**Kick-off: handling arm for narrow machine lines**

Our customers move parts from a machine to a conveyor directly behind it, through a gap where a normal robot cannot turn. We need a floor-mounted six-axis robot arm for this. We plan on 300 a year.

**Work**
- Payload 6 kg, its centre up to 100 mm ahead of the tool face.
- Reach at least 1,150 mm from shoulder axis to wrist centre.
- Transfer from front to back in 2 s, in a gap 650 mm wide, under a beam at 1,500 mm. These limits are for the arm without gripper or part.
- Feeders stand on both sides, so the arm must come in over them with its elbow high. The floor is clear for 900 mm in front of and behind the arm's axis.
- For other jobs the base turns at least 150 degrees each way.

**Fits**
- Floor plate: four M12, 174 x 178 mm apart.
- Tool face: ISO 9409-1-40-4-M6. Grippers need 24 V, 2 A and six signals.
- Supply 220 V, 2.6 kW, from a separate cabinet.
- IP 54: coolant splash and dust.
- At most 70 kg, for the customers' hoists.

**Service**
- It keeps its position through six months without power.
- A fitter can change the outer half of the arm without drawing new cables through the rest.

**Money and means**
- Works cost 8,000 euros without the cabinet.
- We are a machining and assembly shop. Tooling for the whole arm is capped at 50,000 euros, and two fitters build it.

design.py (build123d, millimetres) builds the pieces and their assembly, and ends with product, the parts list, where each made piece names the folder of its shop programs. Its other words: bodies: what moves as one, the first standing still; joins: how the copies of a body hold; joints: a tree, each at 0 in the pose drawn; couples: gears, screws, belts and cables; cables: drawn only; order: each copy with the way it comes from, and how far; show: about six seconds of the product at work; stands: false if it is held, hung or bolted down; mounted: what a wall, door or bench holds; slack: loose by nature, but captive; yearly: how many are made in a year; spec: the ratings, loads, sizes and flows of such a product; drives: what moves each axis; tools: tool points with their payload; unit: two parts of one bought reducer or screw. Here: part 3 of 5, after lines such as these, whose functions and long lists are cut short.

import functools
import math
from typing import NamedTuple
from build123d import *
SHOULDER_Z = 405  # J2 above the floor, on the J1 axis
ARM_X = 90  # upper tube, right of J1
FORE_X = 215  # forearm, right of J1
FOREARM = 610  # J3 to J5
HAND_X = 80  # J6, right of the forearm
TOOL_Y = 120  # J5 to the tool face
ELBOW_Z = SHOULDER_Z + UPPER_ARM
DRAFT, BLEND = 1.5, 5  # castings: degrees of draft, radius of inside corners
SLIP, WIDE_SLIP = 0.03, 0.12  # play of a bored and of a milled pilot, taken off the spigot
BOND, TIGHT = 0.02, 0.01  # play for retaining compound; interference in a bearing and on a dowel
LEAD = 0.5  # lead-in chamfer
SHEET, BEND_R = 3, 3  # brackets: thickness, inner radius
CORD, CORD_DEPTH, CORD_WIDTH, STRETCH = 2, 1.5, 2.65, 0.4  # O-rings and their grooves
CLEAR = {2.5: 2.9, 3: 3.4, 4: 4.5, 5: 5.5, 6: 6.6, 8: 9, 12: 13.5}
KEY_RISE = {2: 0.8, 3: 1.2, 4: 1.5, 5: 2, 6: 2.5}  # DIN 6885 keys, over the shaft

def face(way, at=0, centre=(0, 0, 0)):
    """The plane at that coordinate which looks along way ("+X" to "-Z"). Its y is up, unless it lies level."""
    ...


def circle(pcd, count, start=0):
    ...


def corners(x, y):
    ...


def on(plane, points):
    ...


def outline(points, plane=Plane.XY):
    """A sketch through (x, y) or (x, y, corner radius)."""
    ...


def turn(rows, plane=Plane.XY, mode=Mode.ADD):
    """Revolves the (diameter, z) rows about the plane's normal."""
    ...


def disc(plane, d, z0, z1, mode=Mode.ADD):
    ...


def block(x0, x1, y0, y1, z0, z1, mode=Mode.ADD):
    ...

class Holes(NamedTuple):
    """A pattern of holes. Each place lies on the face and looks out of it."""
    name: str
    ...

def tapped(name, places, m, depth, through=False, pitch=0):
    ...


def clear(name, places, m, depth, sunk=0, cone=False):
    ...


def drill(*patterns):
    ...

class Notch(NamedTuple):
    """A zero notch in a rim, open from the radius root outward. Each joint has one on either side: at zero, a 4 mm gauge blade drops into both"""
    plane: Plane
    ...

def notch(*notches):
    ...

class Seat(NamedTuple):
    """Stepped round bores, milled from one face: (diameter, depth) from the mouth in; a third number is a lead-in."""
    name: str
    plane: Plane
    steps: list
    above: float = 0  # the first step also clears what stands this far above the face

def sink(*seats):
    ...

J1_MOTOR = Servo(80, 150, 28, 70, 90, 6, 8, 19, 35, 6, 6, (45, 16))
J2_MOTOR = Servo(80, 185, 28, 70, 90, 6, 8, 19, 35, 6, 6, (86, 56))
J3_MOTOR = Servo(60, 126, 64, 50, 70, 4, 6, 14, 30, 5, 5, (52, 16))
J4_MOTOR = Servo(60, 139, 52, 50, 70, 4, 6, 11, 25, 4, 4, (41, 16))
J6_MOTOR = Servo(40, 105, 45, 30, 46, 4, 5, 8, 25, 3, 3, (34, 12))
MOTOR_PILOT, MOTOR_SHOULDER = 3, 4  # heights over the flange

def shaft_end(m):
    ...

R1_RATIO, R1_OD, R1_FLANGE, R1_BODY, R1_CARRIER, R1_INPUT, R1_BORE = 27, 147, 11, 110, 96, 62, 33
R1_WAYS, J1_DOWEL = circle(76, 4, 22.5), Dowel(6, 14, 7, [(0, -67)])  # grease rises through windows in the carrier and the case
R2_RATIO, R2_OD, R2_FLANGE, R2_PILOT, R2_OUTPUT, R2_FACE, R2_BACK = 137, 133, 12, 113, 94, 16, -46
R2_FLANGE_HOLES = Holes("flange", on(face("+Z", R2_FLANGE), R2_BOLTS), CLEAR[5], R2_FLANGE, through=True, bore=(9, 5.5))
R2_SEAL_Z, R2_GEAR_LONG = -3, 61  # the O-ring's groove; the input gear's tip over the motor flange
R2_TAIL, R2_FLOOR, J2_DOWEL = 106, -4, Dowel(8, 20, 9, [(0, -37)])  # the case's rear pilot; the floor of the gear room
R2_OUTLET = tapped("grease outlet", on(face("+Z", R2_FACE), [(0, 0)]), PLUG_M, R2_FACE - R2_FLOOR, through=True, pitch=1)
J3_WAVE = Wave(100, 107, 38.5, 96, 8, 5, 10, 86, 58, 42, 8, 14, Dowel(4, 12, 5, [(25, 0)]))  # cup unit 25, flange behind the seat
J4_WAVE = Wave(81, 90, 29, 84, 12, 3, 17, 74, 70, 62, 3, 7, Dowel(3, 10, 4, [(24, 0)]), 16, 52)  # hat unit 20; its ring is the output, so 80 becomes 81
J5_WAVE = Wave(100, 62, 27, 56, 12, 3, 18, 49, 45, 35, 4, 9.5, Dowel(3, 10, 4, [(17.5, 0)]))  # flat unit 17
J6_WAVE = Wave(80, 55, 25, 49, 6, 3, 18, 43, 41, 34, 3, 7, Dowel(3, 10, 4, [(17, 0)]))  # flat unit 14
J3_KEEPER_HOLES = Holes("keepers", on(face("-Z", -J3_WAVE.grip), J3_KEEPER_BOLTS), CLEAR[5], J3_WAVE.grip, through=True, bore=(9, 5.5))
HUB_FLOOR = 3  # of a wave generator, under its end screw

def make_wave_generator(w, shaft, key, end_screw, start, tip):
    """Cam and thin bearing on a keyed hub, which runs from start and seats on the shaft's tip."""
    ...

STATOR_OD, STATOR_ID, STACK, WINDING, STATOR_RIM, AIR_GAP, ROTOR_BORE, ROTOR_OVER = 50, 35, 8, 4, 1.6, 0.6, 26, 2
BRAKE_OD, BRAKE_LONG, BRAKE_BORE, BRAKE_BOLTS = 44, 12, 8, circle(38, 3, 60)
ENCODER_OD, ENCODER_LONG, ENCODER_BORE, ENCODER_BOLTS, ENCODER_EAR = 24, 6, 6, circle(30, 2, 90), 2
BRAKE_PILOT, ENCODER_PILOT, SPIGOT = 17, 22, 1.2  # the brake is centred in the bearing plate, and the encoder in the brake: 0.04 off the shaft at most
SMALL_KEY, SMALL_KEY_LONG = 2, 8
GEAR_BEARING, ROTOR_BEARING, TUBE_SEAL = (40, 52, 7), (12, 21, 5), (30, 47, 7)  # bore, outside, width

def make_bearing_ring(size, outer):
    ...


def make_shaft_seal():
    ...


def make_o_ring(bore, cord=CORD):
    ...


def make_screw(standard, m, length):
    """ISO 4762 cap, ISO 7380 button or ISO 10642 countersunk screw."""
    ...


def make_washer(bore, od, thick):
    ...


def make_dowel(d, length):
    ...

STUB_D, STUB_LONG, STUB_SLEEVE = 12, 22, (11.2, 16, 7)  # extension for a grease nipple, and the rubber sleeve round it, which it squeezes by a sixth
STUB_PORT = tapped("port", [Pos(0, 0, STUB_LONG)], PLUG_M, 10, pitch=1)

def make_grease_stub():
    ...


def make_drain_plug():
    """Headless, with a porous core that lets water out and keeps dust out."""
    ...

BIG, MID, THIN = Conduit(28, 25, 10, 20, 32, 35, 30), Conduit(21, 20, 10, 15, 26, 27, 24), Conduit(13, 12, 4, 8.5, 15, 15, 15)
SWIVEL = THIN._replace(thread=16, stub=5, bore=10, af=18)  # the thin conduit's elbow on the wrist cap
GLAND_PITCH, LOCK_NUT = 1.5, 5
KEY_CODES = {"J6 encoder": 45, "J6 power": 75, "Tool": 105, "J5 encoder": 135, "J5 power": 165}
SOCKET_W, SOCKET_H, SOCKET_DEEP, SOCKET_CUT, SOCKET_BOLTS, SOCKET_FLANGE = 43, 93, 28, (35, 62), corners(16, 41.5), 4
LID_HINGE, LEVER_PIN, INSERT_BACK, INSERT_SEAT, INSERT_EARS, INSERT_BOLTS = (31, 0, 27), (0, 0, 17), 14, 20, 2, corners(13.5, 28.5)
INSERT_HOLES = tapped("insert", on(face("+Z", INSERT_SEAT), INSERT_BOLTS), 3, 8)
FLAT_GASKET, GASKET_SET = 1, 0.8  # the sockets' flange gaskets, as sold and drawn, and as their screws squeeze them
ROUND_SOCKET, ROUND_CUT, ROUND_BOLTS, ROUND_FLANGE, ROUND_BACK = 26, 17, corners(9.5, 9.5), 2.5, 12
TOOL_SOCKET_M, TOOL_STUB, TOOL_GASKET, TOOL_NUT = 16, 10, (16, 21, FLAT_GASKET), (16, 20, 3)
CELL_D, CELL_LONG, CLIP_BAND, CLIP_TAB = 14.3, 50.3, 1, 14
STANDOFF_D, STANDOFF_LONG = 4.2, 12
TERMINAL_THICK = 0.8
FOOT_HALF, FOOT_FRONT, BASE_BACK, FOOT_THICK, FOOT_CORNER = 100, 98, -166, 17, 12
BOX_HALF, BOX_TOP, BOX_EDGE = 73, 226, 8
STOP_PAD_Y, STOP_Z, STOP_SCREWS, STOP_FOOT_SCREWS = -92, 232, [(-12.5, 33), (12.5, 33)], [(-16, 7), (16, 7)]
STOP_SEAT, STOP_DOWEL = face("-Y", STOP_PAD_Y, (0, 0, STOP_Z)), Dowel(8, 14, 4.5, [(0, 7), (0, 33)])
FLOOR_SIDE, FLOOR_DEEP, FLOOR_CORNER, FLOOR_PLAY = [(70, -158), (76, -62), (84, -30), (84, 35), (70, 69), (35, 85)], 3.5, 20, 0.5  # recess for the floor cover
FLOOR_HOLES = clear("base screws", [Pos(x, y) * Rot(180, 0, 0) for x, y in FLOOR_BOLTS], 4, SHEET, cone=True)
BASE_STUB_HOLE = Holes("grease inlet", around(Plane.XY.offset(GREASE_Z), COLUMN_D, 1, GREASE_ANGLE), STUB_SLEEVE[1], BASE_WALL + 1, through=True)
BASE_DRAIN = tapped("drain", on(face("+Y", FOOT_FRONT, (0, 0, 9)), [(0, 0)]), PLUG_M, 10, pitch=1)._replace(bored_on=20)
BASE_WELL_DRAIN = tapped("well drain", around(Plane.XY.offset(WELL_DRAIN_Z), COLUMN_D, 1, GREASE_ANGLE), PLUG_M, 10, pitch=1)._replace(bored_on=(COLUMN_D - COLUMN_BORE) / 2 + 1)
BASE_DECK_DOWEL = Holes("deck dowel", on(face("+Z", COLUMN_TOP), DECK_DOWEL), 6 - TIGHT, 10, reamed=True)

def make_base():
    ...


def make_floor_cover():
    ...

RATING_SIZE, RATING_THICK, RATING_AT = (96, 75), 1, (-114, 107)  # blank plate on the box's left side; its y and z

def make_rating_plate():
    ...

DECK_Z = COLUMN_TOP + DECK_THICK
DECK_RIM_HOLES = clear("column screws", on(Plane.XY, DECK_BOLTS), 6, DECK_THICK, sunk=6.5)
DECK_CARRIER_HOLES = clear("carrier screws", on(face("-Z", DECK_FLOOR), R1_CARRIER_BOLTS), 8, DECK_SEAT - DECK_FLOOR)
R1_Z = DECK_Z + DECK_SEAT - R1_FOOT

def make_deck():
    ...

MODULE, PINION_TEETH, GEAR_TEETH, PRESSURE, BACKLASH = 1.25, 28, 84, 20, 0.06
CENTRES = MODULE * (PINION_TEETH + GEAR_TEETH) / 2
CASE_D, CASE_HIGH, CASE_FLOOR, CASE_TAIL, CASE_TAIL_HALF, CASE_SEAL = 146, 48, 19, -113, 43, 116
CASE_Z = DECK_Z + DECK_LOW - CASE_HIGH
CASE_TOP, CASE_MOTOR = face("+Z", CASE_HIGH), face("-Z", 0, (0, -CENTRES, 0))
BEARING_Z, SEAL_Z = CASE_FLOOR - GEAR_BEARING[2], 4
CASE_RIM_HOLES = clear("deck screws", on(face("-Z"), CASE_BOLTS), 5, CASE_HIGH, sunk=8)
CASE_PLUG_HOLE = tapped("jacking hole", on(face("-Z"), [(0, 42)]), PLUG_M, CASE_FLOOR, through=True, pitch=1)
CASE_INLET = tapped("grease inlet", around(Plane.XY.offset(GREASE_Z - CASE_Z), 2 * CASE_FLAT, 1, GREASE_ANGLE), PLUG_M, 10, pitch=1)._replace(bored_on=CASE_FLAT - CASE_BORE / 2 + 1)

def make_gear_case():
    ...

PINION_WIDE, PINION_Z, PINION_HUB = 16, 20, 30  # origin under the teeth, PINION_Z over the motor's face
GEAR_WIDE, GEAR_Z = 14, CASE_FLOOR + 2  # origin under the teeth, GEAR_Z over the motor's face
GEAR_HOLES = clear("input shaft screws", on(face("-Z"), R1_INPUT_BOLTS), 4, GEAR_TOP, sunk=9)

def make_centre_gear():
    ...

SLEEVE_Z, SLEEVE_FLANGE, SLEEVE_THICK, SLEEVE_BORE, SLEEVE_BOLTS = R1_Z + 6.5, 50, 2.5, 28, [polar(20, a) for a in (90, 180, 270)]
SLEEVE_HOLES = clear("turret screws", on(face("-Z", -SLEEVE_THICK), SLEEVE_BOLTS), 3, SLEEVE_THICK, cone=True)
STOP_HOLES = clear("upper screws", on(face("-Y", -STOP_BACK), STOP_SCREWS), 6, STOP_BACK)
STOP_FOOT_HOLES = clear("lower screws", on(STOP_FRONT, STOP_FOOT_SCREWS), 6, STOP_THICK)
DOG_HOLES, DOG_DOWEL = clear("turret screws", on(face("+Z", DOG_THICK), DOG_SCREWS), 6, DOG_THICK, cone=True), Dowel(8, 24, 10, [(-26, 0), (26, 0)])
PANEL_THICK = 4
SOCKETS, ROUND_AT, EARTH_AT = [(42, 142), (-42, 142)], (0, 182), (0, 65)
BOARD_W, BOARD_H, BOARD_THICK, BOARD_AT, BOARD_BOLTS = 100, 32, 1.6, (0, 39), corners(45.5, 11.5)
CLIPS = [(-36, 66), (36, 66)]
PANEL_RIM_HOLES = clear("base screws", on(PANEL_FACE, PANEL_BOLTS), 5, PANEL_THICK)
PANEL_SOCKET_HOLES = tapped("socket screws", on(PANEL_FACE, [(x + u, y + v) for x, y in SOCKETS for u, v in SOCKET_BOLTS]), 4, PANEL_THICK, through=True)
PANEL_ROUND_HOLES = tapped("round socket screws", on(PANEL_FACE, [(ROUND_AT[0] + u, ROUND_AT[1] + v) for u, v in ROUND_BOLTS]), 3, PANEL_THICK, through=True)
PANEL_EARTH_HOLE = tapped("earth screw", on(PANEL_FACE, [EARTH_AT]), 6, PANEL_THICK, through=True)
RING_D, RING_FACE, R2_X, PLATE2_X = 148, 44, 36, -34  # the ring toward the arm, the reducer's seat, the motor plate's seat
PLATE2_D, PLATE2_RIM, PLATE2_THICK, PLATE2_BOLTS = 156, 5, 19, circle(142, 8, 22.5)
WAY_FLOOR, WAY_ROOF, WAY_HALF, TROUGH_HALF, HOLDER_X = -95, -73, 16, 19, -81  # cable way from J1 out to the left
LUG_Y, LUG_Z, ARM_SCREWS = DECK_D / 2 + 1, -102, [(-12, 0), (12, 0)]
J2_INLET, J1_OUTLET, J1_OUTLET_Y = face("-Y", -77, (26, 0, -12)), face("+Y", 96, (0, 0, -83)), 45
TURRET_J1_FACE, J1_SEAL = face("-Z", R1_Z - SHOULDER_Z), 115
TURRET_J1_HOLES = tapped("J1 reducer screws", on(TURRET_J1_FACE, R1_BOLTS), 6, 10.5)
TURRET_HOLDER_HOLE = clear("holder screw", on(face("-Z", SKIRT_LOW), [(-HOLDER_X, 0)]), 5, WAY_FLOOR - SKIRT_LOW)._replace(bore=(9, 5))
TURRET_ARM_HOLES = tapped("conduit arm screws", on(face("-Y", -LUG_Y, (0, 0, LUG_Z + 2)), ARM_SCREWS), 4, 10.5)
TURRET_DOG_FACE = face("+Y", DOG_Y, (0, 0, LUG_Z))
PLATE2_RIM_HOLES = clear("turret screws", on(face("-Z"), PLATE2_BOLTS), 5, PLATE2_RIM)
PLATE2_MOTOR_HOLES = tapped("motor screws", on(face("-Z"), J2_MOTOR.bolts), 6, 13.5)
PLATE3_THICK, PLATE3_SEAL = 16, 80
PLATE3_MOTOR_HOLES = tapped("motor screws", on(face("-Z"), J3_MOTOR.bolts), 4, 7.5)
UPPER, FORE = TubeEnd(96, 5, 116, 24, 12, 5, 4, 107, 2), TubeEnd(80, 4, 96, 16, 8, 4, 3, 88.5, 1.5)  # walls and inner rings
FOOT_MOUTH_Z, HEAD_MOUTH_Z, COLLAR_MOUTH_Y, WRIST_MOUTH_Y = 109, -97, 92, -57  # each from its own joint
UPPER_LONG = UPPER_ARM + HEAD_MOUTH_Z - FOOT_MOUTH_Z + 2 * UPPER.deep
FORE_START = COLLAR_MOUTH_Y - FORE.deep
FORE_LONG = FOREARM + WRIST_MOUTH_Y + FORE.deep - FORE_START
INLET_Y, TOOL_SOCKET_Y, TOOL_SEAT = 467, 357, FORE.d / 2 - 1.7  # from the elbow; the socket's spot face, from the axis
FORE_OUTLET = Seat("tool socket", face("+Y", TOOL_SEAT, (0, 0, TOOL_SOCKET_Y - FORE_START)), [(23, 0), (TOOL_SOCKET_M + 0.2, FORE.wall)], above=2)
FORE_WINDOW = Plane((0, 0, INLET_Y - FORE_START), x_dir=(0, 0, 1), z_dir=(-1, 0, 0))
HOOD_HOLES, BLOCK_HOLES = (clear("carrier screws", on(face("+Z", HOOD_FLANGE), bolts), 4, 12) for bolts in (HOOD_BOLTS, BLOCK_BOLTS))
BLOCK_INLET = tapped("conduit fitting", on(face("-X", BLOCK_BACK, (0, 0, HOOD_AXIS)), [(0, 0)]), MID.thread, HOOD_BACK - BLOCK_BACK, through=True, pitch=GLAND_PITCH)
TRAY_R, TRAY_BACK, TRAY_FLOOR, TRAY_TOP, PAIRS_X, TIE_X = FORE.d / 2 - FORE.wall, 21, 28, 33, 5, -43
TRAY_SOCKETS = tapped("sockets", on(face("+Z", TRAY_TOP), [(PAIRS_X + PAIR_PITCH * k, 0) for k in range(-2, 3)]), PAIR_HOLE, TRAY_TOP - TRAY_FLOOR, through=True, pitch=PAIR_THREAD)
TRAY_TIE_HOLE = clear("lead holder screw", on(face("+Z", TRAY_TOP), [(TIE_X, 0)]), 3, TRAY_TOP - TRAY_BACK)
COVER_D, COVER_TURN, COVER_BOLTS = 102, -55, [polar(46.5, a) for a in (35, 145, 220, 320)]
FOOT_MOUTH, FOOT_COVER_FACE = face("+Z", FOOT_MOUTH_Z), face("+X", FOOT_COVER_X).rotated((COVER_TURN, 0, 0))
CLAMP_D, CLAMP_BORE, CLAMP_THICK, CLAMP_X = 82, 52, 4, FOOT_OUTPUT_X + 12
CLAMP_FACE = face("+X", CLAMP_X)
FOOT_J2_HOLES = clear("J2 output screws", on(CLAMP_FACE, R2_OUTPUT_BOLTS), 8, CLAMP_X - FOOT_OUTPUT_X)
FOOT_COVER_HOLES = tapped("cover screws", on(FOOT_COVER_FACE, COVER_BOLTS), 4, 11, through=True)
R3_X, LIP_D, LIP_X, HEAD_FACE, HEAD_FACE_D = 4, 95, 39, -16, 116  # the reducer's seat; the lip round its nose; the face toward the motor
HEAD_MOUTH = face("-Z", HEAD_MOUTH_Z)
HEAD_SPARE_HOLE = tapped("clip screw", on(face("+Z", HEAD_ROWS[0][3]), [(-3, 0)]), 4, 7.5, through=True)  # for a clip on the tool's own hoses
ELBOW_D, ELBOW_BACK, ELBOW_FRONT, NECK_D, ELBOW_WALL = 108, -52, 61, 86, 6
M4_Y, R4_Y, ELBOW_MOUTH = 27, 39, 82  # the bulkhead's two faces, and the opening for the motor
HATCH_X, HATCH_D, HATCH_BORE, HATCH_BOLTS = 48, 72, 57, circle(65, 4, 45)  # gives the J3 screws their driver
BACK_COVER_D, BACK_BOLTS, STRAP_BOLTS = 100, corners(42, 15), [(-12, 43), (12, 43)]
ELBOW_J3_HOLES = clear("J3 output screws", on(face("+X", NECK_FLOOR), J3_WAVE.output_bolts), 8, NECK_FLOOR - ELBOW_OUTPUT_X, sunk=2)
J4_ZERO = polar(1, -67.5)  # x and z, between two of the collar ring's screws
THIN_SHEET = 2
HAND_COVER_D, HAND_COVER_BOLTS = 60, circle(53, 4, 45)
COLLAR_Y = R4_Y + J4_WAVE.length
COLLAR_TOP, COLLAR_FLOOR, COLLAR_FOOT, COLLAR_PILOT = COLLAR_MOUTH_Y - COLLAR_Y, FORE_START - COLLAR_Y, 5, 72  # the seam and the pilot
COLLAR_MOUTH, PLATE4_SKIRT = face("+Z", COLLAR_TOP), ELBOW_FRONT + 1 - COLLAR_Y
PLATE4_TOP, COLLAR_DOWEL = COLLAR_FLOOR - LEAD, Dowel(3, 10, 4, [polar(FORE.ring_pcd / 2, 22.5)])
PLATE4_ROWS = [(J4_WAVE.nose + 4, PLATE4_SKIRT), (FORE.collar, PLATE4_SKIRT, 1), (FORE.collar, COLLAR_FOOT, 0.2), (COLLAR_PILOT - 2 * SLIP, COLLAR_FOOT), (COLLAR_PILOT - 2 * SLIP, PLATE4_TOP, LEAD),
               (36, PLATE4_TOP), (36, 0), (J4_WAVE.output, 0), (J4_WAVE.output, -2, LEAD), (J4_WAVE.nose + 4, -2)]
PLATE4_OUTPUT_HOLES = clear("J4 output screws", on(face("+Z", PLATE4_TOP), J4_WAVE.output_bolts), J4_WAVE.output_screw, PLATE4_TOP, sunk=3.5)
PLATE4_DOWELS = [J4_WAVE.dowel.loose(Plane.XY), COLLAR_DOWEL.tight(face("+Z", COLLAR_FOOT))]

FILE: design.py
PLATE4_NOTCH = Notch(face("-Z", PLATE4_SKIRT), (-J4_ZERO[0], J4_ZERO[1], 0), FORE.collar / 2 - 5, 5)
PLATE4_RIM_HOLES = tapped("collar ring screws", on(face("+Z", COLLAR_FOOT), FORE.ring_bolts), FORE.ring_screw, COLLAR_FOOT - PLATE4_SKIRT, through=True)
COLLAR_ROWS = [(COLLAR_PILOT, COLLAR_FOOT, LEAD), (FORE.collar, COLLAR_FOOT, 0.2), (FORE.collar, COLLAR_TOP, LEAD), (FORE.seat, COLLAR_TOP, FORE.cone), (FORE.seat, COLLAR_FLOOR), (COLLAR_PILOT, COLLAR_FLOOR)]
COLLAR_HOLES = clear("collar ring screws", on(COLLAR_MOUTH, FORE.ring_bolts), FORE.ring_screw, COLLAR_TOP - COLLAR_FOOT)
COLLAR_DOWEL_HOLE = COLLAR_DOWEL.loose(face("+Z", COLLAR_FOOT))


def make_j4_output_plate():
    with BuildPart() as plate:
        turn(PLATE4_ROWS)
        drill(PLATE4_OUTPUT_HOLES, PLATE4_RIM_HOLES, *PLATE4_DOWELS)
        notch(PLATE4_NOTCH)
    return plate.part


def make_forearm_collar():
    with BuildPart() as collar:
        turn(COLLAR_ROWS)
        drill(COLLAR_HOLES, COLLAR_DOWEL_HOLE, FORE.collar_holes(COLLAR_MOUTH))
    return collar.part


# ================================================================ wrist, J5 and J6
# Wrist housing: a ball on a collar, parted at z = 0; origin where J4 and J5 cross
BALL_D, WRIST_LEFT, WRIST_RIGHT, R5_X, BARREL_END, BARREL_D = 102, -33, 39, 15, -11, 68
STACK_X, BULKHEAD_X, ROTOR_SEAT = BARREL_END + 1 + WINDING + STACK, 7, ROTOR_BEARING[1] + BOND
CAP_D, CAP_BORE, CAP_BOLTS, CARRIER_BOLTS = 74, 62, circle(68, 6, 30), circle(55.5, 4, 45)
WRIST_MOUTH = face("-Y", WRIST_MOUTH_Y)
LEAD_RAMP, LEAD_RAMP_HALF = [(-20, -24), (-29.5, -24), (-29.5, -33, 5), (-24, -42), (-20, -42)], 11.5  # takes the edge of the cap's bore out of the leads' way
WRIST_MOTOR_SEAT = Seat("cap, bearing plate, stator and bearing", face("-X", WRIST_LEFT), [(CAP_D + 5, 0), (CAP_BORE, BARREL_END - WRIST_LEFT, LEAD), (STATOR_OD, STACK_X - WRIST_LEFT, LEAD),
                        (STATOR_OD - 2, BULKHEAD_X - WRIST_LEFT), (ROTOR_SEAT, BULKHEAD_X + ROTOR_BEARING[2] - WRIST_LEFT, 0.3), (17, R5_X - WRIST_LEFT)], above=19)
WRIST_J5_SEAT = Seat("J5 reducer", face("+X", WRIST_RIGHT), [(68, 0), (J5_WAVE.od, WRIST_RIGHT - R5_X, LEAD)], above=13)
WRIST_CAP_HOLES = tapped("cap screws", on(face("-X", WRIST_LEFT), CAP_BOLTS), 3, 6)
WRIST_PLATE_HOLES = tapped("bearing plate screws", on(face("-X", BARREL_END), CARRIER_BOLTS), 3, 6)
WRIST_J5_HOLES = tapped("J5 reducer screws", on(face("+X", R5_X), J5_WAVE.bolts), 3, 8)
WRIST_NOTCH = Notch(face("+X", WRIST_RIGHT), (0, 0, 1), J5_WAVE.od / 2 - 3, 4)


@functools.cache
def wrist_skin():
    ball, collar = BALL_D / 2, FORE.collar / 2
    with BuildPart() as skin:
        with BuildSketch():
            with BuildLine():
                neck = (collar, -math.sqrt(ball ** 2 - collar ** 2))
                Polyline((0, ball), (0, WRIST_MOUTH_Y), (collar, WRIST_MOUTH_Y), neck)
                ThreePointArc(neck, (ball, 0), (0, ball))
            make_face()
        revolve(axis=Axis.Y)
    return skin.part


@functools.cache
def wrist_room(past=0):
    with BuildPart() as room:
        turn([(0, -24.5), (74, -24.5), (86, -13), (90, 0), (88, 8, 2), (0, 8)], face("+X"))
        turn([(0, 20), (44, 20), (57, 35), (57, past - WRIST_MOUTH_Y), (0, past - WRIST_MOUTH_Y)], face("-Y"))
        disc(face("+X"), BARREL_D, BARREL_END - 2.5, BALL_D, Mode.SUBTRACT)
        extrude(outline(LEAD_RAMP), LEAD_RAMP_HALF, both=True)
    return room.part


def make_wrist_housing():
    with BuildPart() as housing:
        add(wrist_skin())
        add(wrist_room(1), mode=Mode.SUBTRACT)
        sink(WRIST_MOTOR_SEAT, WRIST_J5_SEAT, FORE.socket(WRIST_MOUTH))
        drill(WRIST_CAP_HOLES, WRIST_PLATE_HOLES, WRIST_J5_HOLES, FORE.collar_holes(WRIST_MOUTH), FORE.mouth_holes(WRIST_MOUTH))
        notch(WRIST_NOTCH)
    return housing.part


# J5 bearing plate: origin on the barrel's end, z to the left
CARRIER_THICK, CARRIER_SEAT = 7, ROTOR_BEARING[2] + 0.3  # the seat is deeper than the bearing, so that the screws put no thrust on it
CARRIER_ROWS = [(ROTOR_SEAT, 0, 0.3), (CAP_BORE - SLIP, 0, LEAD), (CAP_BORE - SLIP, CARRIER_THICK, LEAD), (BRAKE_PILOT, CARRIER_THICK, 0.3), (BRAKE_PILOT, CARRIER_SEAT), (ROTOR_SEAT, CARRIER_SEAT)]
CARRIER_RIM_HOLES = clear("housing screws", on(face("+Z", CARRIER_THICK), CARRIER_BOLTS), 3, CARRIER_THICK)
CARRIER_BRAKE_HOLES = tapped("brake screws", on(face("+Z", CARRIER_THICK), BRAKE_BOLTS), 3, CARRIER_THICK, through=True)
CARRIER_EARTH_HOLE = tapped("earth screw", on(face("+Z", CARRIER_THICK), [(0, 26)]), 3, CARRIER_THICK, through=True)
LEAD_BUSH_D, LEAD_BUSH_BORE = 11, 9  # an insulating bush lines the hole for the stator's leads
CARRIER_LEAD_HOLE = Holes("stator leads", on(face("+Z", CARRIER_THICK), [(24, 0)]), LEAD_BUSH_D, CARRIER_THICK, through=True)
BRAKE_X = BARREL_END - CARRIER_THICK
ENCODER_X = BRAKE_X - BRAKE_LONG


def make_j5_bearing_plate():
    with BuildPart() as plate:
        turn(CARRIER_ROWS)
        drill(CARRIER_RIM_HOLES, CARRIER_BRAKE_HOLES, CARRIER_EARTH_HOLE, CARRIER_LEAD_HOLE)
    return plate.part


def make_lead_bush():
    """Its outer end lies on z = 0."""
    od = LEAD_BUSH_D + 0.15
    with BuildPart() as bush:
        turn([(LEAD_BUSH_BORE, -CARRIER_THICK, 0.3), (od, -CARRIER_THICK, 0.3), (od, 0), (LEAD_BUSH_BORE, 0, 0.3)])
    return bush.part


# J5 shaft: z is the wrist's x
SHAFT5_D, SHAFT5_TIP, SHAFT5_KEYS = 8, R5_X + 13, (R5_X + 7, BRAKE_X - 5.5)
ROTOR_JOURNAL = ROTOR_BEARING[0] + TIGHT
SHAFT5_ROWS = [(0, ENCODER_X - 4), (ENCODER_BORE - SLIP, ENCODER_X - 4, 0.3), (ENCODER_BORE - SLIP, ENCODER_X - 0.5), (BRAKE_BORE - 0.01, ENCODER_X - 0.5, 0.3), (BRAKE_BORE - 0.01, BRAKE_X + 1), (ROTOR_JOURNAL, BRAKE_X + 1, 0.3),
               (ROTOR_JOURNAL, BARREL_END), (14.5, BARREL_END), (14.5, STACK_X - STACK - ROTOR_OVER), (ROTOR_BORE - SLIP, STACK_X - STACK - ROTOR_OVER, LEAD), (ROTOR_BORE - SLIP, STACK_X + ROTOR_OVER),
               (29, STACK_X + ROTOR_OVER), (29, BULKHEAD_X - 1), (14.5, BULKHEAD_X - 1), (14.5, BULKHEAD_X), (ROTOR_JOURNAL, BULKHEAD_X), (ROTOR_JOURNAL, R5_X - 0.5, 0.3), (SHAFT5_D - 0.01, R5_X - 0.5),
               (SHAFT5_D - 0.01, SHAFT5_TIP, 0.3), (0, SHAFT5_TIP)]
SHAFT5_HOLE = tapped("end screw", [Pos(0, 0, SHAFT5_TIP)], 3, 6)
KEY_FLOOR = SHAFT5_D / 2 + KEY_RISE[SMALL_KEY] - SMALL_KEY


def make_j5_shaft():
    with BuildPart() as shaft:
        turn(SHAFT5_ROWS)
        with BuildSketch(Plane.YZ.offset(KEY_FLOOR)):
            with Locations(*[(0, z) for z in SHAFT5_KEYS]):
                SlotOverall(SMALL_KEY_LONG, SMALL_KEY, rotation=90)
        extrude(amount=SMALL_KEY, mode=Mode.SUBTRACT)
        drill(SHAFT5_HOLE)
    return shaft.part


# Wrist cap: origin on its seat, z to the left
CAP_RIM, CAP_HIGH, CAP_OUTLET = 3, 10, (19, 0)
CAP_ROWS = [(59, -2, 0.3), (CAP_BORE - 0.1, -2, LEAD), (CAP_BORE - 0.1, 0), (CAP_D, 0), (CAP_D, CAP_RIM, LEAD), (61.5, CAP_RIM), (60, CAP_HIGH), (0, CAP_HIGH), (0, CAP_HIGH - SWIVEL.stub), (56, CAP_HIGH - SWIVEL.stub), (59, 0)]
CAP_RIM_HOLES = clear("housing screws", on(face("+Z", CAP_RIM), CAP_BOLTS), 3, CAP_RIM)
CAP_OUTLET_HOLE = tapped("conduit elbow", on(face("+Z", CAP_HIGH), [CAP_OUTLET]), SWIVEL.thread, SWIVEL.stub, through=True, pitch=GLAND_PITCH)


def make_wrist_cap():
    with BuildPart() as cap:
        turn(CAP_ROWS)
        drill(CAP_RIM_HOLES, CAP_OUTLET_HOLE)
    return cap.part


# Hand: the J6 motor's box, parted at z = 0; origin where J5 and J6 cross
HAND_HALF, HAND_HIGH, HAND_BACK, HAND_FRONT, HAND_EDGE, HAND_WALL = 29.5, 41, -45, 72, 7, 5.5
HAND_OUTPUT_X = R5_X + J5_WAVE.length - HAND_X
HAND_HUB, HAND_FLAT, HAND_BOLTS = 58, 28, corners(19.5, 33)
DUCT_X, DUCT_Y = -37, 60  # the wrist conduit enters here, and its cable drops past the motor
HAND_J5_SEAT = Seat("J5 output", face("-X", HAND_OUTPUT_X - 2), [(J5_WAVE.output, 2, LEAD)])
HAND_COVER_SEAT = Seat("cover and window", face("+X", HAND_FLAT), [(HAND_COVER_D + 2, 0), (46, 5)], above=3)
HAND_J5_HOLES = clear("J5 output screws", on(face("+X", HAND_WALL - HAND_HALF), J5_WAVE.output_bolts), 4, HAND_WALL - HAND_HALF - HAND_OUTPUT_X, sunk=6)
HAND_COVER_HOLES = tapped("cover screws", on(face("+X", HAND_FLAT), HAND_COVER_BOLTS), 3, 4, through=True)
HAND_PLATE_HOLES = tapped("motor plate screws", on(face("+Y", HAND_FRONT), HAND_BOLTS), 4, 10)
HAND_DOWELS = [(-9, -38), (0, 38)]  # set off, so that the plate fits one way only
HAND_DOWEL_HOLES = Holes("dowels", on(face("+Y", HAND_FRONT), HAND_DOWELS), 3 - TIGHT, 6, reamed=True)
HAND_INLET = tapped("conduit fitting", on(face("-X", DUCT_X, (0, DUCT_Y, 0)), [(0, 0)]), THIN.thread, 5, through=True, pitch=GLAND_PITCH)
HAND_J5_DOWEL, HAND_NOTCH = J5_WAVE.dowel.loose(face("+X", HAND_OUTPUT_X)), Notch(HAND_J5_SEAT.plane, (0, 0, 1), HAND_HUB / 2 - 5, 6)
HAND_SPARE_SEAT = Seat("clip screw", face("-X", 1 - HAND_HALF, (0, 56, 24)), [(9, 0)], above=2)  # for a clip on the tool's own hoses
HAND_SPARE_HOLE = tapped("clip screw", [HAND_SPARE_SEAT.plane.location], 4, HAND_WALL - 1, through=True)
# A hatch in the underside lets a finger reach the J6 motor's plugs
PLUG_HATCH_FACE, PLUG_HATCH_SUNK, PLUG_HATCH_BOLTS = face("-Z", 1.5 - HAND_HIGH, (0, -10, 0)), 1.5, corners(17, 23)
PLUG_HATCH_OUTLINE, PLUG_HATCH_SEAT, PLUG_WINDOW = ([(*p, r) for p in corners(x, y)] for x, y, r in ((21, 28, 6), (21.5, 28.5, 6.5), (14, 23, 8.5)))
HAND_HATCH_HOLES = tapped("plug hatch screws", on(PLUG_HATCH_FACE, PLUG_HATCH_BOLTS), 3, 7)


@functools.cache
def hand_skin():
    plan = [(-HAND_HALF, HAND_BACK, 10), (HAND_HALF, HAND_BACK, 10), (HAND_HALF, HAND_FRONT + 30, 10), (-HAND_HALF, HAND_FRONT + 30, 10)]
    with BuildPart() as skin:
        extrude(outline(plan), HAND_HIGH, both=True, taper=DRAFT)
        fillet(skin.edges().group_by(Axis.Z)[0] + skin.edges().group_by(Axis.Z)[-1], HAND_EDGE)
        split(bisect_by=face("-Y", HAND_FRONT))
        turn([(0, HAND_OUTPUT_X - 2), (HAND_HUB, HAND_OUTPUT_X - 2), (HAND_HUB + 2, 4 - HAND_HALF), (0, 4 - HAND_HALF)], face("+X"))
        for way, far in ((1, 11), (-1, 34)):
            extrude(outline([(DUCT_X, DUCT_Y - 11, 3), (-20, DUCT_Y - 11), (-20, DUCT_Y + 11), (DUCT_X, DUCT_Y + 11, 3)]), far, dir=(0, 0, way), taper=DRAFT)
    return skin.part

@functools.cache
def hand_room(past=0):
    half, high = HAND_HALF - HAND_WALL, HAND_HIGH - HAND_WALL
    with BuildPart() as room:
        with BuildSketch(face("+Y", HAND_BACK + HAND_WALL)):
            Rectangle(2 * half, 2 * high)
            with Locations(*[(x * 1.1, y * 1.02) for x, y in HAND_BOLTS]):
                Circle(7, mode=Mode.SUBTRACT)  # corner ribs for the plate's screws
        extrude(amount=HAND_FRONT - HAND_BACK - HAND_WALL + past)
        block(DUCT_X + 5, -10, DUCT_Y - 6.5, DUCT_Y + 6.5, -27, 6.5)
    return room.part


def make_hand_housing():
    with BuildPart() as housing:
        add(hand_skin())
        add(hand_room(1), mode=Mode.SUBTRACT)
        sink(HAND_J5_SEAT, HAND_COVER_SEAT, HAND_SPARE_SEAT)
        extrude(outline(PLUG_HATCH_SEAT, PLUG_HATCH_FACE), PLUG_HATCH_SUNK, dir=(0, 0, -1), mode=Mode.SUBTRACT)
        extrude(outline(PLUG_WINDOW, PLUG_HATCH_FACE), HAND_WALL, dir=(0, 0, 1), mode=Mode.SUBTRACT)
        drill(HAND_J5_HOLES, HAND_J5_DOWEL, HAND_COVER_HOLES, HAND_PLATE_HOLES, HAND_DOWEL_HOLES, HAND_INLET, HAND_HATCH_HOLES, HAND_SPARE_HOLE)
        notch(HAND_NOTCH)
    return housing.part


def make_plug_hatch():
    with BuildPart() as hatch:
        extrude(outline(PLUG_HATCH_OUTLINE), THIN_SHEET)
        drill(clear("housing screws", on(face("+Z", THIN_SHEET), PLUG_HATCH_BOLTS), 3, THIN_SHEET))
    return hatch.part


# J6 motor plate: origin on the motor's face
PLATE6_THICK, PLATE6_SEAT = 12, 10
PLATE6_OUTLINE = [(*p, HAND_EDGE) for p in corners(HAND_HALF - 0.5, HAND_HIGH)]
PLATE6_J6_SEAT = Seat("J6 reducer", face("+Z", PLATE6_THICK), [(J6_WAVE.od, PLATE6_THICK - PLATE6_SEAT, LEAD), (J6_MOTOR.pilot, PLATE6_THICK)])
PLATE6_RIM_HOLES = clear("housing screws", on(face("+Z", PLATE6_THICK), HAND_BOLTS), 4, PLATE6_THICK, sunk=4.5)
PLATE6_DOWEL_HOLES = Holes("dowels", [Pos(x, y) * Rot(180, 0, 0) for x, y in HAND_DOWELS], 3.1, 5)
PLATE6_MOTOR_HOLES = tapped("motor screws", on(face("+Z", PLATE6_SEAT), J6_MOTOR.bolts), 4, PLATE6_SEAT, through=True)
PLATE6_J6_HOLES = tapped("reducer screws", on(face("+Z", PLATE6_SEAT), J6_WAVE.bolts), 3, PLATE6_SEAT, through=True)
PLATE6_NOTCH = Notch(face("+Z", PLATE6_THICK), (0, 1, 0), HAND_HIGH - 5, 5)


def make_j6_motor_plate():
    with BuildPart() as plate:
        extrude(outline(PLATE6_OUTLINE), PLATE6_THICK)
        sink(PLATE6_J6_SEAT)
        drill(PLATE6_RIM_HOLES, PLATE6_DOWEL_HOLES, PLATE6_MOTOR_HOLES, PLATE6_J6_HOLES)
        notch(PLATE6_NOTCH)
    return plate.part


# Tool flange to ISO 9409-1-40-4-M6: 50 h8 spigot, 25 H7 bore, 6 H7 dowel hole; origin on the tool face
R6_Y = HAND_FRONT + PLATE6_SEAT
FLANGE_BACK = R6_Y + J6_WAVE.length - TOOL_Y
FLANGE_ROWS = [(0, FLANGE_BACK), (J6_WAVE.output, FLANGE_BACK), (J6_WAVE.output, FLANGE_BACK - 2, LEAD), (50, FLANGE_BACK - 2, LEAD), (50, 0, LEAD), (25, 0, LEAD), (25, -6), (0, -6)]
FLANGE_HOLES = clear("J6 output screws", on(Plane.XY, J6_WAVE.output_bolts), 3, -FLANGE_BACK, sunk=6)
FLANGE_TOOL_HOLES = tapped("tool screws", on(Plane.XY, circle(40, 4, 45)), 6, 8)
FLANGE_DOWEL = Holes("tool dowel", on(Plane.XY, [(0, 20)]), 6, 7, reamed=True)
FLANGE_J6_DOWEL, FLANGE_NOTCH = J6_WAVE.dowel.loose(face("+Z", FLANGE_BACK)), Notch(face("-Z", FLANGE_BACK - 2), (0, 1, 0), 19, 5)  # the notch lies behind the tool's dowel hole


def make_tool_flange():
    with BuildPart() as flange:
        turn(FLANGE_ROWS)
        drill(FLANGE_HOLES, FLANGE_TOOL_HOLES, FLANGE_DOWEL, FLANGE_J6_DOWEL)
        notch(FLANGE_NOTCH)
    return flange.part


# ================================================================ conduit brackets, bent from 3 mm sheet
# Each has its first leg's underside on z = 0.
OUTER_R, SHEET_FACE = BEND_R + SHEET, face("+Z", SHEET)
ARM_HALF, ARM_LEG_HALF, ARM_DROP, ARM_REACH, ARM_HOLDER = 10, 18, 13, 44, 32  # on the turret's back; origin between its screws
LOOP_HALF, LOOP_LOW, LOOP_TOP, LOOP_OUT, LOOP_AT = 19, 37, 88, 39, 60  # over the elbow; origin on J3
LOOP_SCREWS, LOOP_FOOT = J3_WAVE.bolts[1:3], (25, 54)
FORK_HALF, FORK_LEFT, FORK_RIGHT, FORK_AT = 19, -8, 50, 26  # behind the J4 motor; origin on J4, x down, y to the right
FORK_Y = M4_Y - J4_MOTOR.length - 2
STRAP_UNDER, STRAP_TOE, STRAP_FOOT, STRAP_SHIFT = -32, -49, FORK_Y - ELBOW_BACK + THIN_SHEET, 21  # its strap runs over the motor to the housing
STRAP_JOG, STRAP_SCREWS = (-8, -48), [(-z, x) for x, z in STRAP_BOLTS]
STRAP_HOLES = clear("housing screws", on(face("+Z", STRAP_FOOT + SHEET), STRAP_SCREWS), 4, SHEET)
TONGUE_ANGLE, TONGUE_ROOT, TONGUE_AT, TONGUE_W, SLOT_HALF = 50, 35, 20, 19, 22  # the foot cover's tongue, bent inward


def bent(points, half):
    """A strip along x through the (y, z, radius) points of its side view."""
    extrude(outline(points, Plane.YZ), half, both=True)


def make_conduit_arm():
    with BuildPart() as arm:
        bent([(6, 0), (-ARM_DROP, 0, OUTER_R), (-ARM_DROP, ARM_REACH), (SHEET - ARM_DROP, ARM_REACH), (SHEET - ARM_DROP, SHEET, BEND_R), (6, SHEET)], ARM_HALF)
        extrude(outline([(*p, 3) for p in corners(ARM_LEG_HALF, 6)]), SHEET)
        drill(clear("turret screws", on(SHEET_FACE, ARM_SCREWS), 4, SHEET), clear("holder screw", on(face("-Y", -ARM_DROP), [(0, ARM_HOLDER)]), 5, SHEET))
    return arm.part


def make_elbow_bracket():
    mouth = face("+Z", LOOP_OUT, (0, LOOP_AT, 0))
    with BuildPart() as bracket:
        bent([(LOOP_LOW, 0), (LOOP_TOP, 0, OUTER_R), (LOOP_TOP, LOOP_OUT, OUTER_R), (LOOP_AT, LOOP_OUT), (LOOP_AT, LOOP_OUT - SHEET), (LOOP_TOP - SHEET, LOOP_OUT - SHEET, BEND_R), (LOOP_TOP - SHEET, SHEET, BEND_R), (LOOP_LOW, SHEET)], LOOP_HALF)
        extrude(outline([(-LOOP_FOOT[0], LOOP_LOW, 3), (LOOP_FOOT[0], LOOP_LOW, 3), (*LOOP_FOOT, 3), (-LOOP_FOOT[0], LOOP_FOOT[1], 3)]), SHEET)
        disc(mouth, 2 * LOOP_HALF, -SHEET, 0)
        disc(mouth, BIG.thread + 0.5, -SHEET, 0, Mode.SUBTRACT)
        drill(clear("head screws", on(SHEET_FACE, LOOP_SCREWS), 5, SHEET))
    return bracket.part


def fork_strap():
    back, side = STRAP_UNDER - SHEET, [(STRAP_SHIFT, SHEET + 1), (STRAP_SHIFT, STRAP_JOG[0]), (0, STRAP_JOG[1]), (0, STRAP_FOOT - 1)]
    with BuildPart() as strap:
        extrude(outline([(0, 0), (STRAP_UNDER, 0, BEND_R), (STRAP_UNDER, STRAP_FOOT, OUTER_R), (STRAP_TOE, STRAP_FOOT), (STRAP_TOE, STRAP_FOOT + SHEET), (back, STRAP_FOOT + SHEET, BEND_R),
                         (back, SHEET, OUTER_R), (0, SHEET)], Plane.XZ), FORK_RIGHT, both=True)
        extrude(outline([(y + FORK_HALF, z) for y, z in side] + [(y - FORK_HALF, z) for y, z in side[::-1]], Plane.YZ), 1 - STRAP_TOE, both=True, mode=Mode.INTERSECT)
    return strap.part


def make_forearm_bracket():
    with BuildPart() as bracket:
        bent([(FORK_LEFT, FORK_AT), (FORK_LEFT, 0, OUTER_R), (FORK_RIGHT, 0, OUTER_R), (FORK_RIGHT, FORK_AT), (FORK_RIGHT - SHEET, FORK_AT), (FORK_RIGHT - SHEET, SHEET, BEND_R), (FORK_LEFT + SHEET, SHEET, BEND_R), (FORK_LEFT + SHEET, FORK_AT)], FORK_HALF)
        for way, y, conduit in (("-Y", FORK_LEFT, BIG), ("+Y", FORK_RIGHT, MID)):
            disc(face(way, y, (0, 0, FORK_AT)), 2 * FORK_HALF, -SHEET, 0)
            disc(face(way, y, (0, 0, FORK_AT)), conduit.thread + 0.5, -SHEET, 0, Mode.SUBTRACT)
        add(fork_strap())
        drill(STRAP_HOLES)
    return bracket.part


COVER_BEND = Pos(0, TONGUE_ROOT, -BEND_R)
COVER_MOUTH = Plane(COVER_BEND * Rot(TONGUE_ANGLE, 0, 0) * Pos(0, -TONGUE_AT, OUTER_R))


def make_foot_cover():
    with BuildPart() as cover:
        with BuildSketch():
            Circle(COVER_D / 2)
            with Locations((0, TONGUE_ROOT + 2)):
                Rectangle(2 * SLOT_HALF, COVER_D, align=(Align.CENTER, Align.MAX), mode=Mode.SUBTRACT)
            with Locations(*COVER_BOLTS):
                Circle(CLEAR[4] / 2, mode=Mode.SUBTRACT)
        extrude(amount=SHEET)
        block(-TONGUE_W, TONGUE_W, TONGUE_ROOT, TONGUE_ROOT + 3, 0, SHEET)
        revolve(outline([(-TONGUE_W, 0), (TONGUE_W, 0), (TONGUE_W, SHEET), (-TONGUE_W, SHEET)], face("-Y", TONGUE_ROOT)), Axis(COVER_BEND.position, (1, 0, 0)), TONGUE_ANGLE)
        extrude(outline([(-TONGUE_W, 0), (TONGUE_W, 0), (TONGUE_W, TONGUE_AT), (-TONGUE_W, TONGUE_AT)], COVER_MOUTH), -SHEET)
        disc(COVER_MOUTH, 2 * TONGUE_W, -SHEET, 0)
        disc(COVER_MOUTH, BIG.thread + 0.5, -SHEET, 0, Mode.SUBTRACT)
    return cover.part


# ================================================================ places
TURRET, FOOT, HEAD = Pos(0, 0, SHOULDER_Z), Pos(ARM_X, 0, SHOULDER_Z), Pos(ARM_X, 0, ELBOW_Z)
ELBOW, WRIST, HAND = Pos(FORE_X, 0, ELBOW_Z), Pos(FORE_X, FOREARM, ELBOW_Z), Pos(FORE_X + HAND_X, FOREARM, ELBOW_Z)
BASE, DECK, CASE, STOP = Location(), Pos(0, 0, DECK_Z), Pos(0, 0, CASE_Z), Pos(0, STOP_PAD_Y, STOP_Z)
FLOOR, GEAR, SLEEVE = Pos(0, 0, FLOOR_DEEP - SHEET), CASE * Pos(0, 0, GEAR_Z), Pos(0, 0, SLEEVE_Z)
M1, R1 = CASE * Pos(0, -CENTRES, 0), Pos(0, 0, R1_Z)
M1_SHAFT = M1 * Rot(0, 0, 180 / PINION_TEETH)
M2, R2 = TURRET * face("+X", PLATE2_X - PLATE2_RIM).location, TURRET * face("+X", R2_X).location
M3_X = R3_X - J3_WAVE.grip - PLATE3_THICK
M3, R3 = HEAD * face("+X", M3_X).location, HEAD * face("+X", R3_X).location
M4, R4 = ELBOW * face("+Y", M4_Y).location, ELBOW * face("+Y", R4_Y).location
M5, R5 = WRIST * face("-X", STACK_X).location, WRIST * face("+X", R5_X).location
M6, R6 = HAND * face("+Y", HAND_FRONT).location, HAND * face("+Y", R6_Y).location
UPPER_TUBE, FORE_TUBE = FOOT * Pos(0, 0, FOOT_MOUTH_Z - UPPER.deep), ELBOW * face("+Y", FORE_START).location
COLLAR, FLANGE = ELBOW * face("+Y", COLLAR_Y).location, HAND * face("+Y", TOOL_Y).location
SHAFT5, CARRIER, CAP = WRIST * face("+X").location, WRIST * face("-X", BARREL_END).location, WRIST * face("-X", WRIST_LEFT).location
BRAKE, ENCODER = WRIST * face("-X", BRAKE_X).location, WRIST * face("-X", ENCODER_X).location
J5_EARTH = CARRIER * CARRIER_EARTH_HOLE.places[0] * Rot(0, 0, -90)
ROTOR_BEARINGS = [CARRIER, WRIST * face("+X", BULKHEAD_X).location]
UPPER_MOUTHS, FORE_MOUTHS = [FOOT * FOOT_MOUTH.location, HEAD * HEAD_MOUTH.location], [COLLAR * COLLAR_MOUTH.location, WRIST * WRIST_MOUTH.location]
PANEL = face("-Y", BASE_BACK).location
POWER_SOCKET, SIGNAL_SOCKET = [PANEL * Pos(*at, PANEL_THICK) * Rot(0, 0, spin) for at, spin in zip(SOCKETS, (0, 180))]
LID_OPEN = (175, 95)
ROUND, EARTH = PANEL * Pos(*ROUND_AT, PANEL_THICK), PANEL * Pos(*EARTH_AT, 0)
BOARD, *CLIP_PLACES = [PANEL * Pos(*at, PANEL_THICK - STANDOFF_LONG) * Rot(0, 180, 0) for at in (BOARD_AT, *CLIPS)]
DOG = TURRET * TURRET_DOG_FACE.location
ARM = TURRET * face("-Y", -LUG_Y, (0, 0, LUG_Z + 2)).location
HOLDERS = [TURRET * Pos(HOLDER_X, 0, WAY_FLOOR), ARM * Pos(0, SHEET - ARM_DROP, ARM_HOLDER) * Rot(-90, 0, 0)]
COVER, LOOP = FOOT * FOOT_COVER_FACE.location, HEAD * face("-X", M3_X).location
FORK = ELBOW * Plane((0, FORK_Y, 0), x_dir=(0, 0, -1), z_dir=(0, -1, 0)).location
BIG_FITTINGS = [COVER * COVER_MOUTH.location, LOOP * Pos(0, LOOP_AT, LOOP_OUT), FORK * face("-Y", FORK_LEFT, (0, 0, FORK_AT)).location]
HOOD, CLAMP = FORE_TUBE * FORE_WINDOW.location, FOOT * CLAMP_FACE.location
MID_FITTING, MID_INLET = FORK * face("+Y", FORK_RIGHT, (0, 0, FORK_AT)).location * Rot(0, 0, -100), HOOD * BLOCK_INLET.places[0]
THIN_ELBOW, THIN_FITTING = CAP * CAP_OUTLET_HOLE.places[0] * Rot(0, 0, 180), HAND * HAND_INLET.places[0]
PAIRS, TIE = {name: HOOD * p for name, p in zip(KEY_CODES, TRAY_SOCKETS.places)}, HOOD * Pos(TIE_X, 0, TRAY_BACK) * Rot(180, 0, 0)
TOOL_SEAT_AT = FORE_TUBE * FORE_OUTLET.plane.location
TOOL_SOCKET, TOOL_NUT_AT = TOOL_SEAT_AT * Pos(0, 0, GASKET_SET), TOOL_SEAT_AT * Pos(0, 0, math.sqrt(TRAY_R ** 2 - TOOL_NUT[1] ** 2 / 4) - TOOL_SEAT - TOOL_NUT[2]) * Rot(0, 0, 90)
GREASE_STUB, PLUG_HATCH = CASE * CASE_INLET.places[0], HAND * PLUG_HATCH_FACE.location
GREASE_PLUGS = [CASE * CASE_PLUG_HOLE.places[0], TURRET * J2_INLET.location, TURRET * J1_OUTLET.location, GREASE_STUB * STUB_PORT.places[0], R2 * R2_OUTLET.places[0]]
HATCH, BACK, HAND_COVER = ELBOW * face("+X", HATCH_X).location, ELBOW * face("-Y", ELBOW_BACK).location, HAND * face("+X", HAND_FLAT).location
PINION_WASHER, EARTH_WASHER = (6.4, 25, 4), (6.4, 12, 1.6)
IN_GROOVE = Pos(0, 0, -CORD_DEPTH / 2)


def at(frame, holes, lift=0):
    return [frame * p for p in holes.seats(lift)]


def over(frame, points, z):
    return [frame * Pos(x, y, z) for x, y in points]


def under(frame, points, z):
    return [frame * p for p in on(face("-Z", z), points)]


# All screws, plugs and fittings go in with medium thread-locker, which also seals their holes.
# The seats of the J4 to J6 motors and reducers, the J6 motor plate, the floor cover, the hatch and the wrist's cap and cover take flange sealant, as do the J4 plate, the inlet's block and hood, and the plug hatch
# name: body, standard, size, length, places
SCREWS = {
    "Floor cover screw": ("base", "ISO10642", 4, 10, at(FLOOR, FLOOR_HOLES)),
    "Deck screw": ("base", "ISO4762", 6, 20, at(DECK, DECK_RIM_HOLES)),
    "Carrier screw": ("base", "ISO4762", 8, 25, at(DECK, DECK_CARRIER_HOLES)),
    "Gear case screw": ("base", "ISO4762", 5, 50, at(CASE, CASE_RIM_HOLES)),
    "J1 motor screw": ("base", "ISO4762", 6, 20, under(M1, J1_MOTOR.bolts, -J1_MOTOR.flange)),
    "Stop block screw": ("base", "ISO7380", 6, 12, at(STOP, STOP_HOLES)),
    "Stop foot screw": ("base", "ISO4762", 6, 30, at(STOP, STOP_FOOT_HOLES)),
    "Panel screw": ("base", "ISO7380", 5, 12, at(PANEL, PANEL_RIM_HOLES)),
    "Socket screw": ("base", "ISO4762", 4, 8, at(PANEL, PANEL_SOCKET_HOLES, SOCKET_FLANGE)),
    "Insert screw": ("base", "ISO7380", 3, 8, at(SIGNAL_SOCKET, INSERT_HOLES, INSERT_EARS) + at(POWER_SOCKET, INSERT_HOLES, INSERT_EARS)),
    "Round socket screw": ("base", "ISO7380", 3, 6, at(PANEL, PANEL_ROUND_HOLES, ROUND_FLANGE)),
    "Earth screw": ("base", "ISO7380", 6, 16, at(PANEL, PANEL_EARTH_HOLE, GASKET_SET + EARTH_WASHER[2])),
    "Board screw": ("base", "ISO7380", 3, 5, over(BOARD, BOARD_BOLTS, BOARD_THICK)),
    "Clip screw": ("base", "ISO7380", 3, 6, [p * Pos(0, 0, 2 * CLIP_BAND) for p in CLIP_PLACES]),
    "Pinion screw": ("j1 rotor", "ISO7380", 6, 20, [M1 * Pos(0, 0, PINION_Z + PINION_WIDE + PINION_WASHER[2])]),
    "Centre gear screw": ("j1 input", "ISO4762", 4, 50, at(GEAR, GEAR_HOLES)),
    "J1 reducer screw": ("turret", "ISO4762", 6, 20, at(TURRET, TURRET_J1_HOLES, R1_FLANGE)),
    "Cable tube screw": ("turret", "ISO10642", 3, 8, at(SLEEVE, SLEEVE_HOLES)),
    "Trough holder screw": ("turret", "ISO4762", 5, 20, at(TURRET, TURRET_HOLDER_HOLE)),
    "Arm holder screw": ("turret", "ISO7380", 5, 8, under(HOLDERS[1], [(0, 0)], -SHEET)),
    "Conduit arm screw": ("turret", "ISO7380", 4, 12, at(TURRET, TURRET_ARM_HOLES, SHEET)),
    "Stop dog screw": ("turret", "ISO10642", 6, 25, at(DOG, DOG_HOLES)),
    "J2 reducer screw": ("turret", "ISO4762", 5, 16, at(R2, R2_FLANGE_HOLES)),
    "J2 plate screw": ("turret", "ISO7380", 5, 16, at(M2, PLATE2_RIM_HOLES)),
    "J2 motor screw": ("turret", "ISO4762", 6, 20, at(M2, PLATE2_MOTOR_HOLES, J2_MOTOR.flange)),
    "J2 gear screw": ("j2 rotor", "ISO4762", 6, 40, [M2 * Pos(0, 0, R2_GEAR_LONG)]),
    "J2 output screw": ("upper arm", "ISO4762", 8, 30, at(FOOT, FOOT_J2_HOLES, CLAMP_THICK)),
    "Foot cover screw": ("upper arm", "ISO7380", 4, 10, at(FOOT, FOOT_COVER_HOLES, SHEET)),
    "Foot tube screw": ("upper arm", "ISO10642", 5, 25, at(FOOT, UPPER.collar_holes(FOOT_MOUTH))),
    "Head tube screw": ("upper arm", "ISO10642", 5, 25, at(HEAD, UPPER.collar_holes(HEAD_MOUTH))),
    "Upper bonding screw": ("upper arm", "ISO10642", 3, 12, at(UPPER_TUBE, UPPER.bonding_holes(UPPER_LONG))),
    "Foot ring screw": ("upper arm", "ISO4762", 4, 16, at(UPPER_MOUTHS[0], *UPPER.ring_holes)),
    "Head ring screw": ("upper arm", "ISO4762", 4, 16, at(UPPER_MOUTHS[1], *UPPER.ring_holes)),
    "Head clip screw": ("upper arm", "ISO7380", 4, 6, at(HEAD, HEAD_SPARE_HOLE)),
    "J3 keeper screw": ("upper arm", "ISO4762", 5, 16, at(R3, J3_KEEPER_HOLES)),
    "J3 reducer screw": ("upper arm", "ISO4762", 5, 35, over(LOOP, [p for p in J3_WAVE.bolts if p not in LOOP_SCREWS], 0)),
    "Elbow bracket screw": ("upper arm", "ISO4762", 5, 40, over(LOOP, LOOP_SCREWS, SHEET)),
    "J3 motor screw": ("upper arm", "ISO4762", 4, 12, at(M3, PLATE3_MOTOR_HOLES, J3_MOTOR.flange)),
    "J3 cam screw": ("j3 rotor", "ISO4762", 5, 12, at(M3, shaft_end(J3_MOTOR), HUB_FLOOR)),
    "J3 output screw": ("elbow", "ISO4762", 8, 25, at(ELBOW, ELBOW_J3_HOLES)),
    "Hatch screw": ("elbow", "ISO7380", 3, 8, over(HATCH, HATCH_BOLTS, THIN_SHEET)),
    "Back cover screw": ("elbow", "ISO7380", 3, 6, over(BACK, BACK_BOLTS, THIN_SHEET)),
    "J4 motor screw": ("elbow", "ISO4762", 4, 12, under(M4, J4_MOTOR.bolts, -J4_MOTOR.flange)),
    "J4 reducer screw": ("elbow", "ISO4762", 3, 25, over(R4, J4_WAVE.bolts, J4_WAVE.grip)),
    "Forearm bracket screw": ("elbow", "ISO7380", 4, 12, at(FORK, STRAP_HOLES)),
    "J4 cam screw": ("j4 rotor", "ISO4762", 4, 12, at(M4, shaft_end(J4_MOTOR), HUB_FLOOR)),
    "J4 output screw": ("forearm", "ISO4762", 3, 10, at(COLLAR, PLATE4_OUTPUT_HOLES)),
    "Collar tube screw": ("forearm", "ISO10642", 4, 20, at(COLLAR, FORE.collar_holes(COLLAR_MOUTH))),
    "Wrist tube screw": ("forearm", "ISO10642", 4, 20, at(WRIST, FORE.collar_holes(WRIST_MOUTH))),
    "Forearm bonding screw": ("forearm", "ISO10642", 3, 10, at(FORE_TUBE, FORE.bonding_holes(FORE_LONG))),
    "Hood screw": ("forearm", "ISO4762", 4, 20, at(HOOD, HOOD_HOLES)),
    "Inlet block screw": ("forearm", "ISO4762", 4, 20, at(HOOD, BLOCK_HOLES)),
    "Lead holder screw": ("forearm", "ISO4762", 3, 18, at(HOOD, TRAY_TIE_HOLE)),
    "Collar ring screw": ("forearm", "ISO4762", 3, 35, at(FORE_MOUTHS[0], *FORE.ring_holes)),
    "Wrist ring screw": ("forearm", "ISO4762", 3, 16, at(FORE_MOUTHS[1], *FORE.ring_holes)),
    "Bearing plate screw": ("forearm", "ISO4762", 3, 12, at(CARRIER, CARRIER_RIM_HOLES)),
    "J5 earth screw": ("forearm", "ISO4762", 3, 6, [J5_EARTH * Pos(0, 0, TERMINAL_THICK)]),
    "Brake screw": ("forearm", "ISO4762", 3, 18, over(BRAKE, BRAKE_BOLTS, BRAKE_LONG)),
    "Encoder screw": ("forearm", "ISO4762", 2.5, 6, over(ENCODER, ENCODER_BOLTS, ENCODER_EAR)),
    "Wrist cap screw": ("forearm", "ISO7380", 3, 8, at(CAP, CAP_RIM_HOLES)),
    "J5 reducer screw": ("forearm", "ISO4762", 3, 25, over(R5, J5_WAVE.bolts, J5_WAVE.grip)),
    "J5 cam screw": ("j5 rotor", "ISO4762", 3, 8, at(SHAFT5, SHAFT5_HOLE, HUB_FLOOR)),
    "J5 output screw": ("hand", "ISO4762", 4, 16, at(HAND, HAND_J5_HOLES)),
    "Hand cover screw": ("hand", "ISO7380", 3, 6, over(HAND_COVER, HAND_COVER_BOLTS, THIN_SHEET)),
    "Hand clip screw": ("hand", "ISO7380", 4, 6, at(HAND, HAND_SPARE_HOLE)),
    "Plug hatch screw": ("hand", "ISO7380", 3, 8, at(HAND, HAND_HATCH_HOLES, THIN_SHEET)),
    "J6 plate screw": ("hand", "ISO4762", 4, 16, at(M6, PLATE6_RIM_HOLES)),
    "J6 motor screw": ("hand", "ISO4762", 4, 12, under(M6, J6_MOTOR.bolts, -J6_MOTOR.flange)),
    "J6 reducer screw": ("hand", "ISO4762", 3, 25, over(R6, J6_WAVE.bolts, J6_WAVE.grip)),
    "J6 cam screw": ("j6 rotor", "ISO4762", 3, 8, at(M6, shaft_end(J6_MOTOR), HUB_FLOOR)),
    "Flange screw": ("flange", "ISO4762", 3, 12, at(FLANGE, FLANGE_HOLES)),
}

# name: body, pins, the face that they stand on, the copy that they are pressed into
DOWELS = {
    "Stop block dowel": ("base", STOP_DOWEL, BASE * STOP_SEAT.location, "Base-1"),
    "Stop dog dowel": ("turret", DOG_DOWEL, DOG, "Turret-1"),
    "J1 dowel": ("turret", J1_DOWEL, TURRET * TURRET_J1_FACE.location, "Turret-1"),
    "J2 dowel": ("upper arm", J2_DOWEL, R2 * Pos(0, 0, R2_FACE), "J2 reducer output-1"),
    "J3 dowel": ("elbow", J3_WAVE.dowel, R3 * Pos(0, 0, J3_WAVE.length), "J3 reducer output-1"),
    "J4 dowel": ("forearm", J4_WAVE.dowel, COLLAR, "J4 reducer output-1"),
    "Collar dowel": ("forearm", COLLAR_DOWEL, COLLAR * Pos(0, 0, COLLAR_FOOT), "J4 output plate-1"),
    "J5 dowel": ("hand", J5_WAVE.dowel, R5 * Pos(0, 0, J5_WAVE.length), "J5 reducer output-1"),
    "J6 dowel": ("flange", J6_WAVE.dowel, R6 * Pos(0, 0, J6_WAVE.length), "J6 reducer output-1"),
}


def dowels(name):
    _, pin, place, _ = DOWELS[name]
    return [p * make_dowel(pin.d, pin.length) for p in over(place, pin.points, pin.proud - pin.length)]


def screws(name):
    _, standard, m, length, places = SCREWS[name]
    return [place * make_screw(standard, m, length) for place in places]


def cam_on(wave, motor, gap):
    """The wave generator for a motor whose flange lies gap behind the reducer's seat."""
    return make_wave_generator(wave, motor.shaft, motor.key, motor.end_screw, MOTOR_SHOULDER + 2 - gap, motor.reach - gap)


if __name__ == "__main__":
    assembly = Compound(children=[
        BASE * make_base(),  # Base-1
        *[p * make_dowel(6, 16) for p in at(BASE, BASE_DECK_DOWEL, -BASE_DECK_DOWEL.depth)],  # Deck dowel
        FLOOR * make_floor_cover(),  # Floor cover-1
        *[p * make_drain_plug() for p in at(BASE, BASE_DRAIN, -LEAD) + at(BASE, BASE_WELL_DRAIN, -LEAD)],  # Drain plug
        face("-X", -BOX_HALF, (0, *RATING_AT)).location * make_rating_plate(),  # Rating plate-1
        DECK * make_deck(),  # Deck-1
        CASE * make_gear_case(),  # Gear case-1
        CASE * CASE_TOP.location * IN_GROOVE * make_o_ring(CASE_SEAL),  # Gear case O-ring-1
        GREASE_STUB * make_grease_stub(),  # Grease stub-1
        *[p * make_washer(*STUB_SLEEVE) for p in at(BASE, BASE_STUB_HOLE, -STUB_SLEEVE[2])],  # Stub sleeve
        CASE * Pos(0, 0, SEAL_Z) * make_shaft_seal(),  # Tube seal-1
        CASE * Pos(0, 0, BEARING_Z) * make_bearing_ring(GEAR_BEARING, True),  # Gear bearing outer-1
        CASE * Pos(0, 0, BEARING_Z) * make_bearing_ring(GEAR_BEARING, False),  # Gear bearing inner-1
        GEAR * make_centre_gear(),  # Centre gear-1
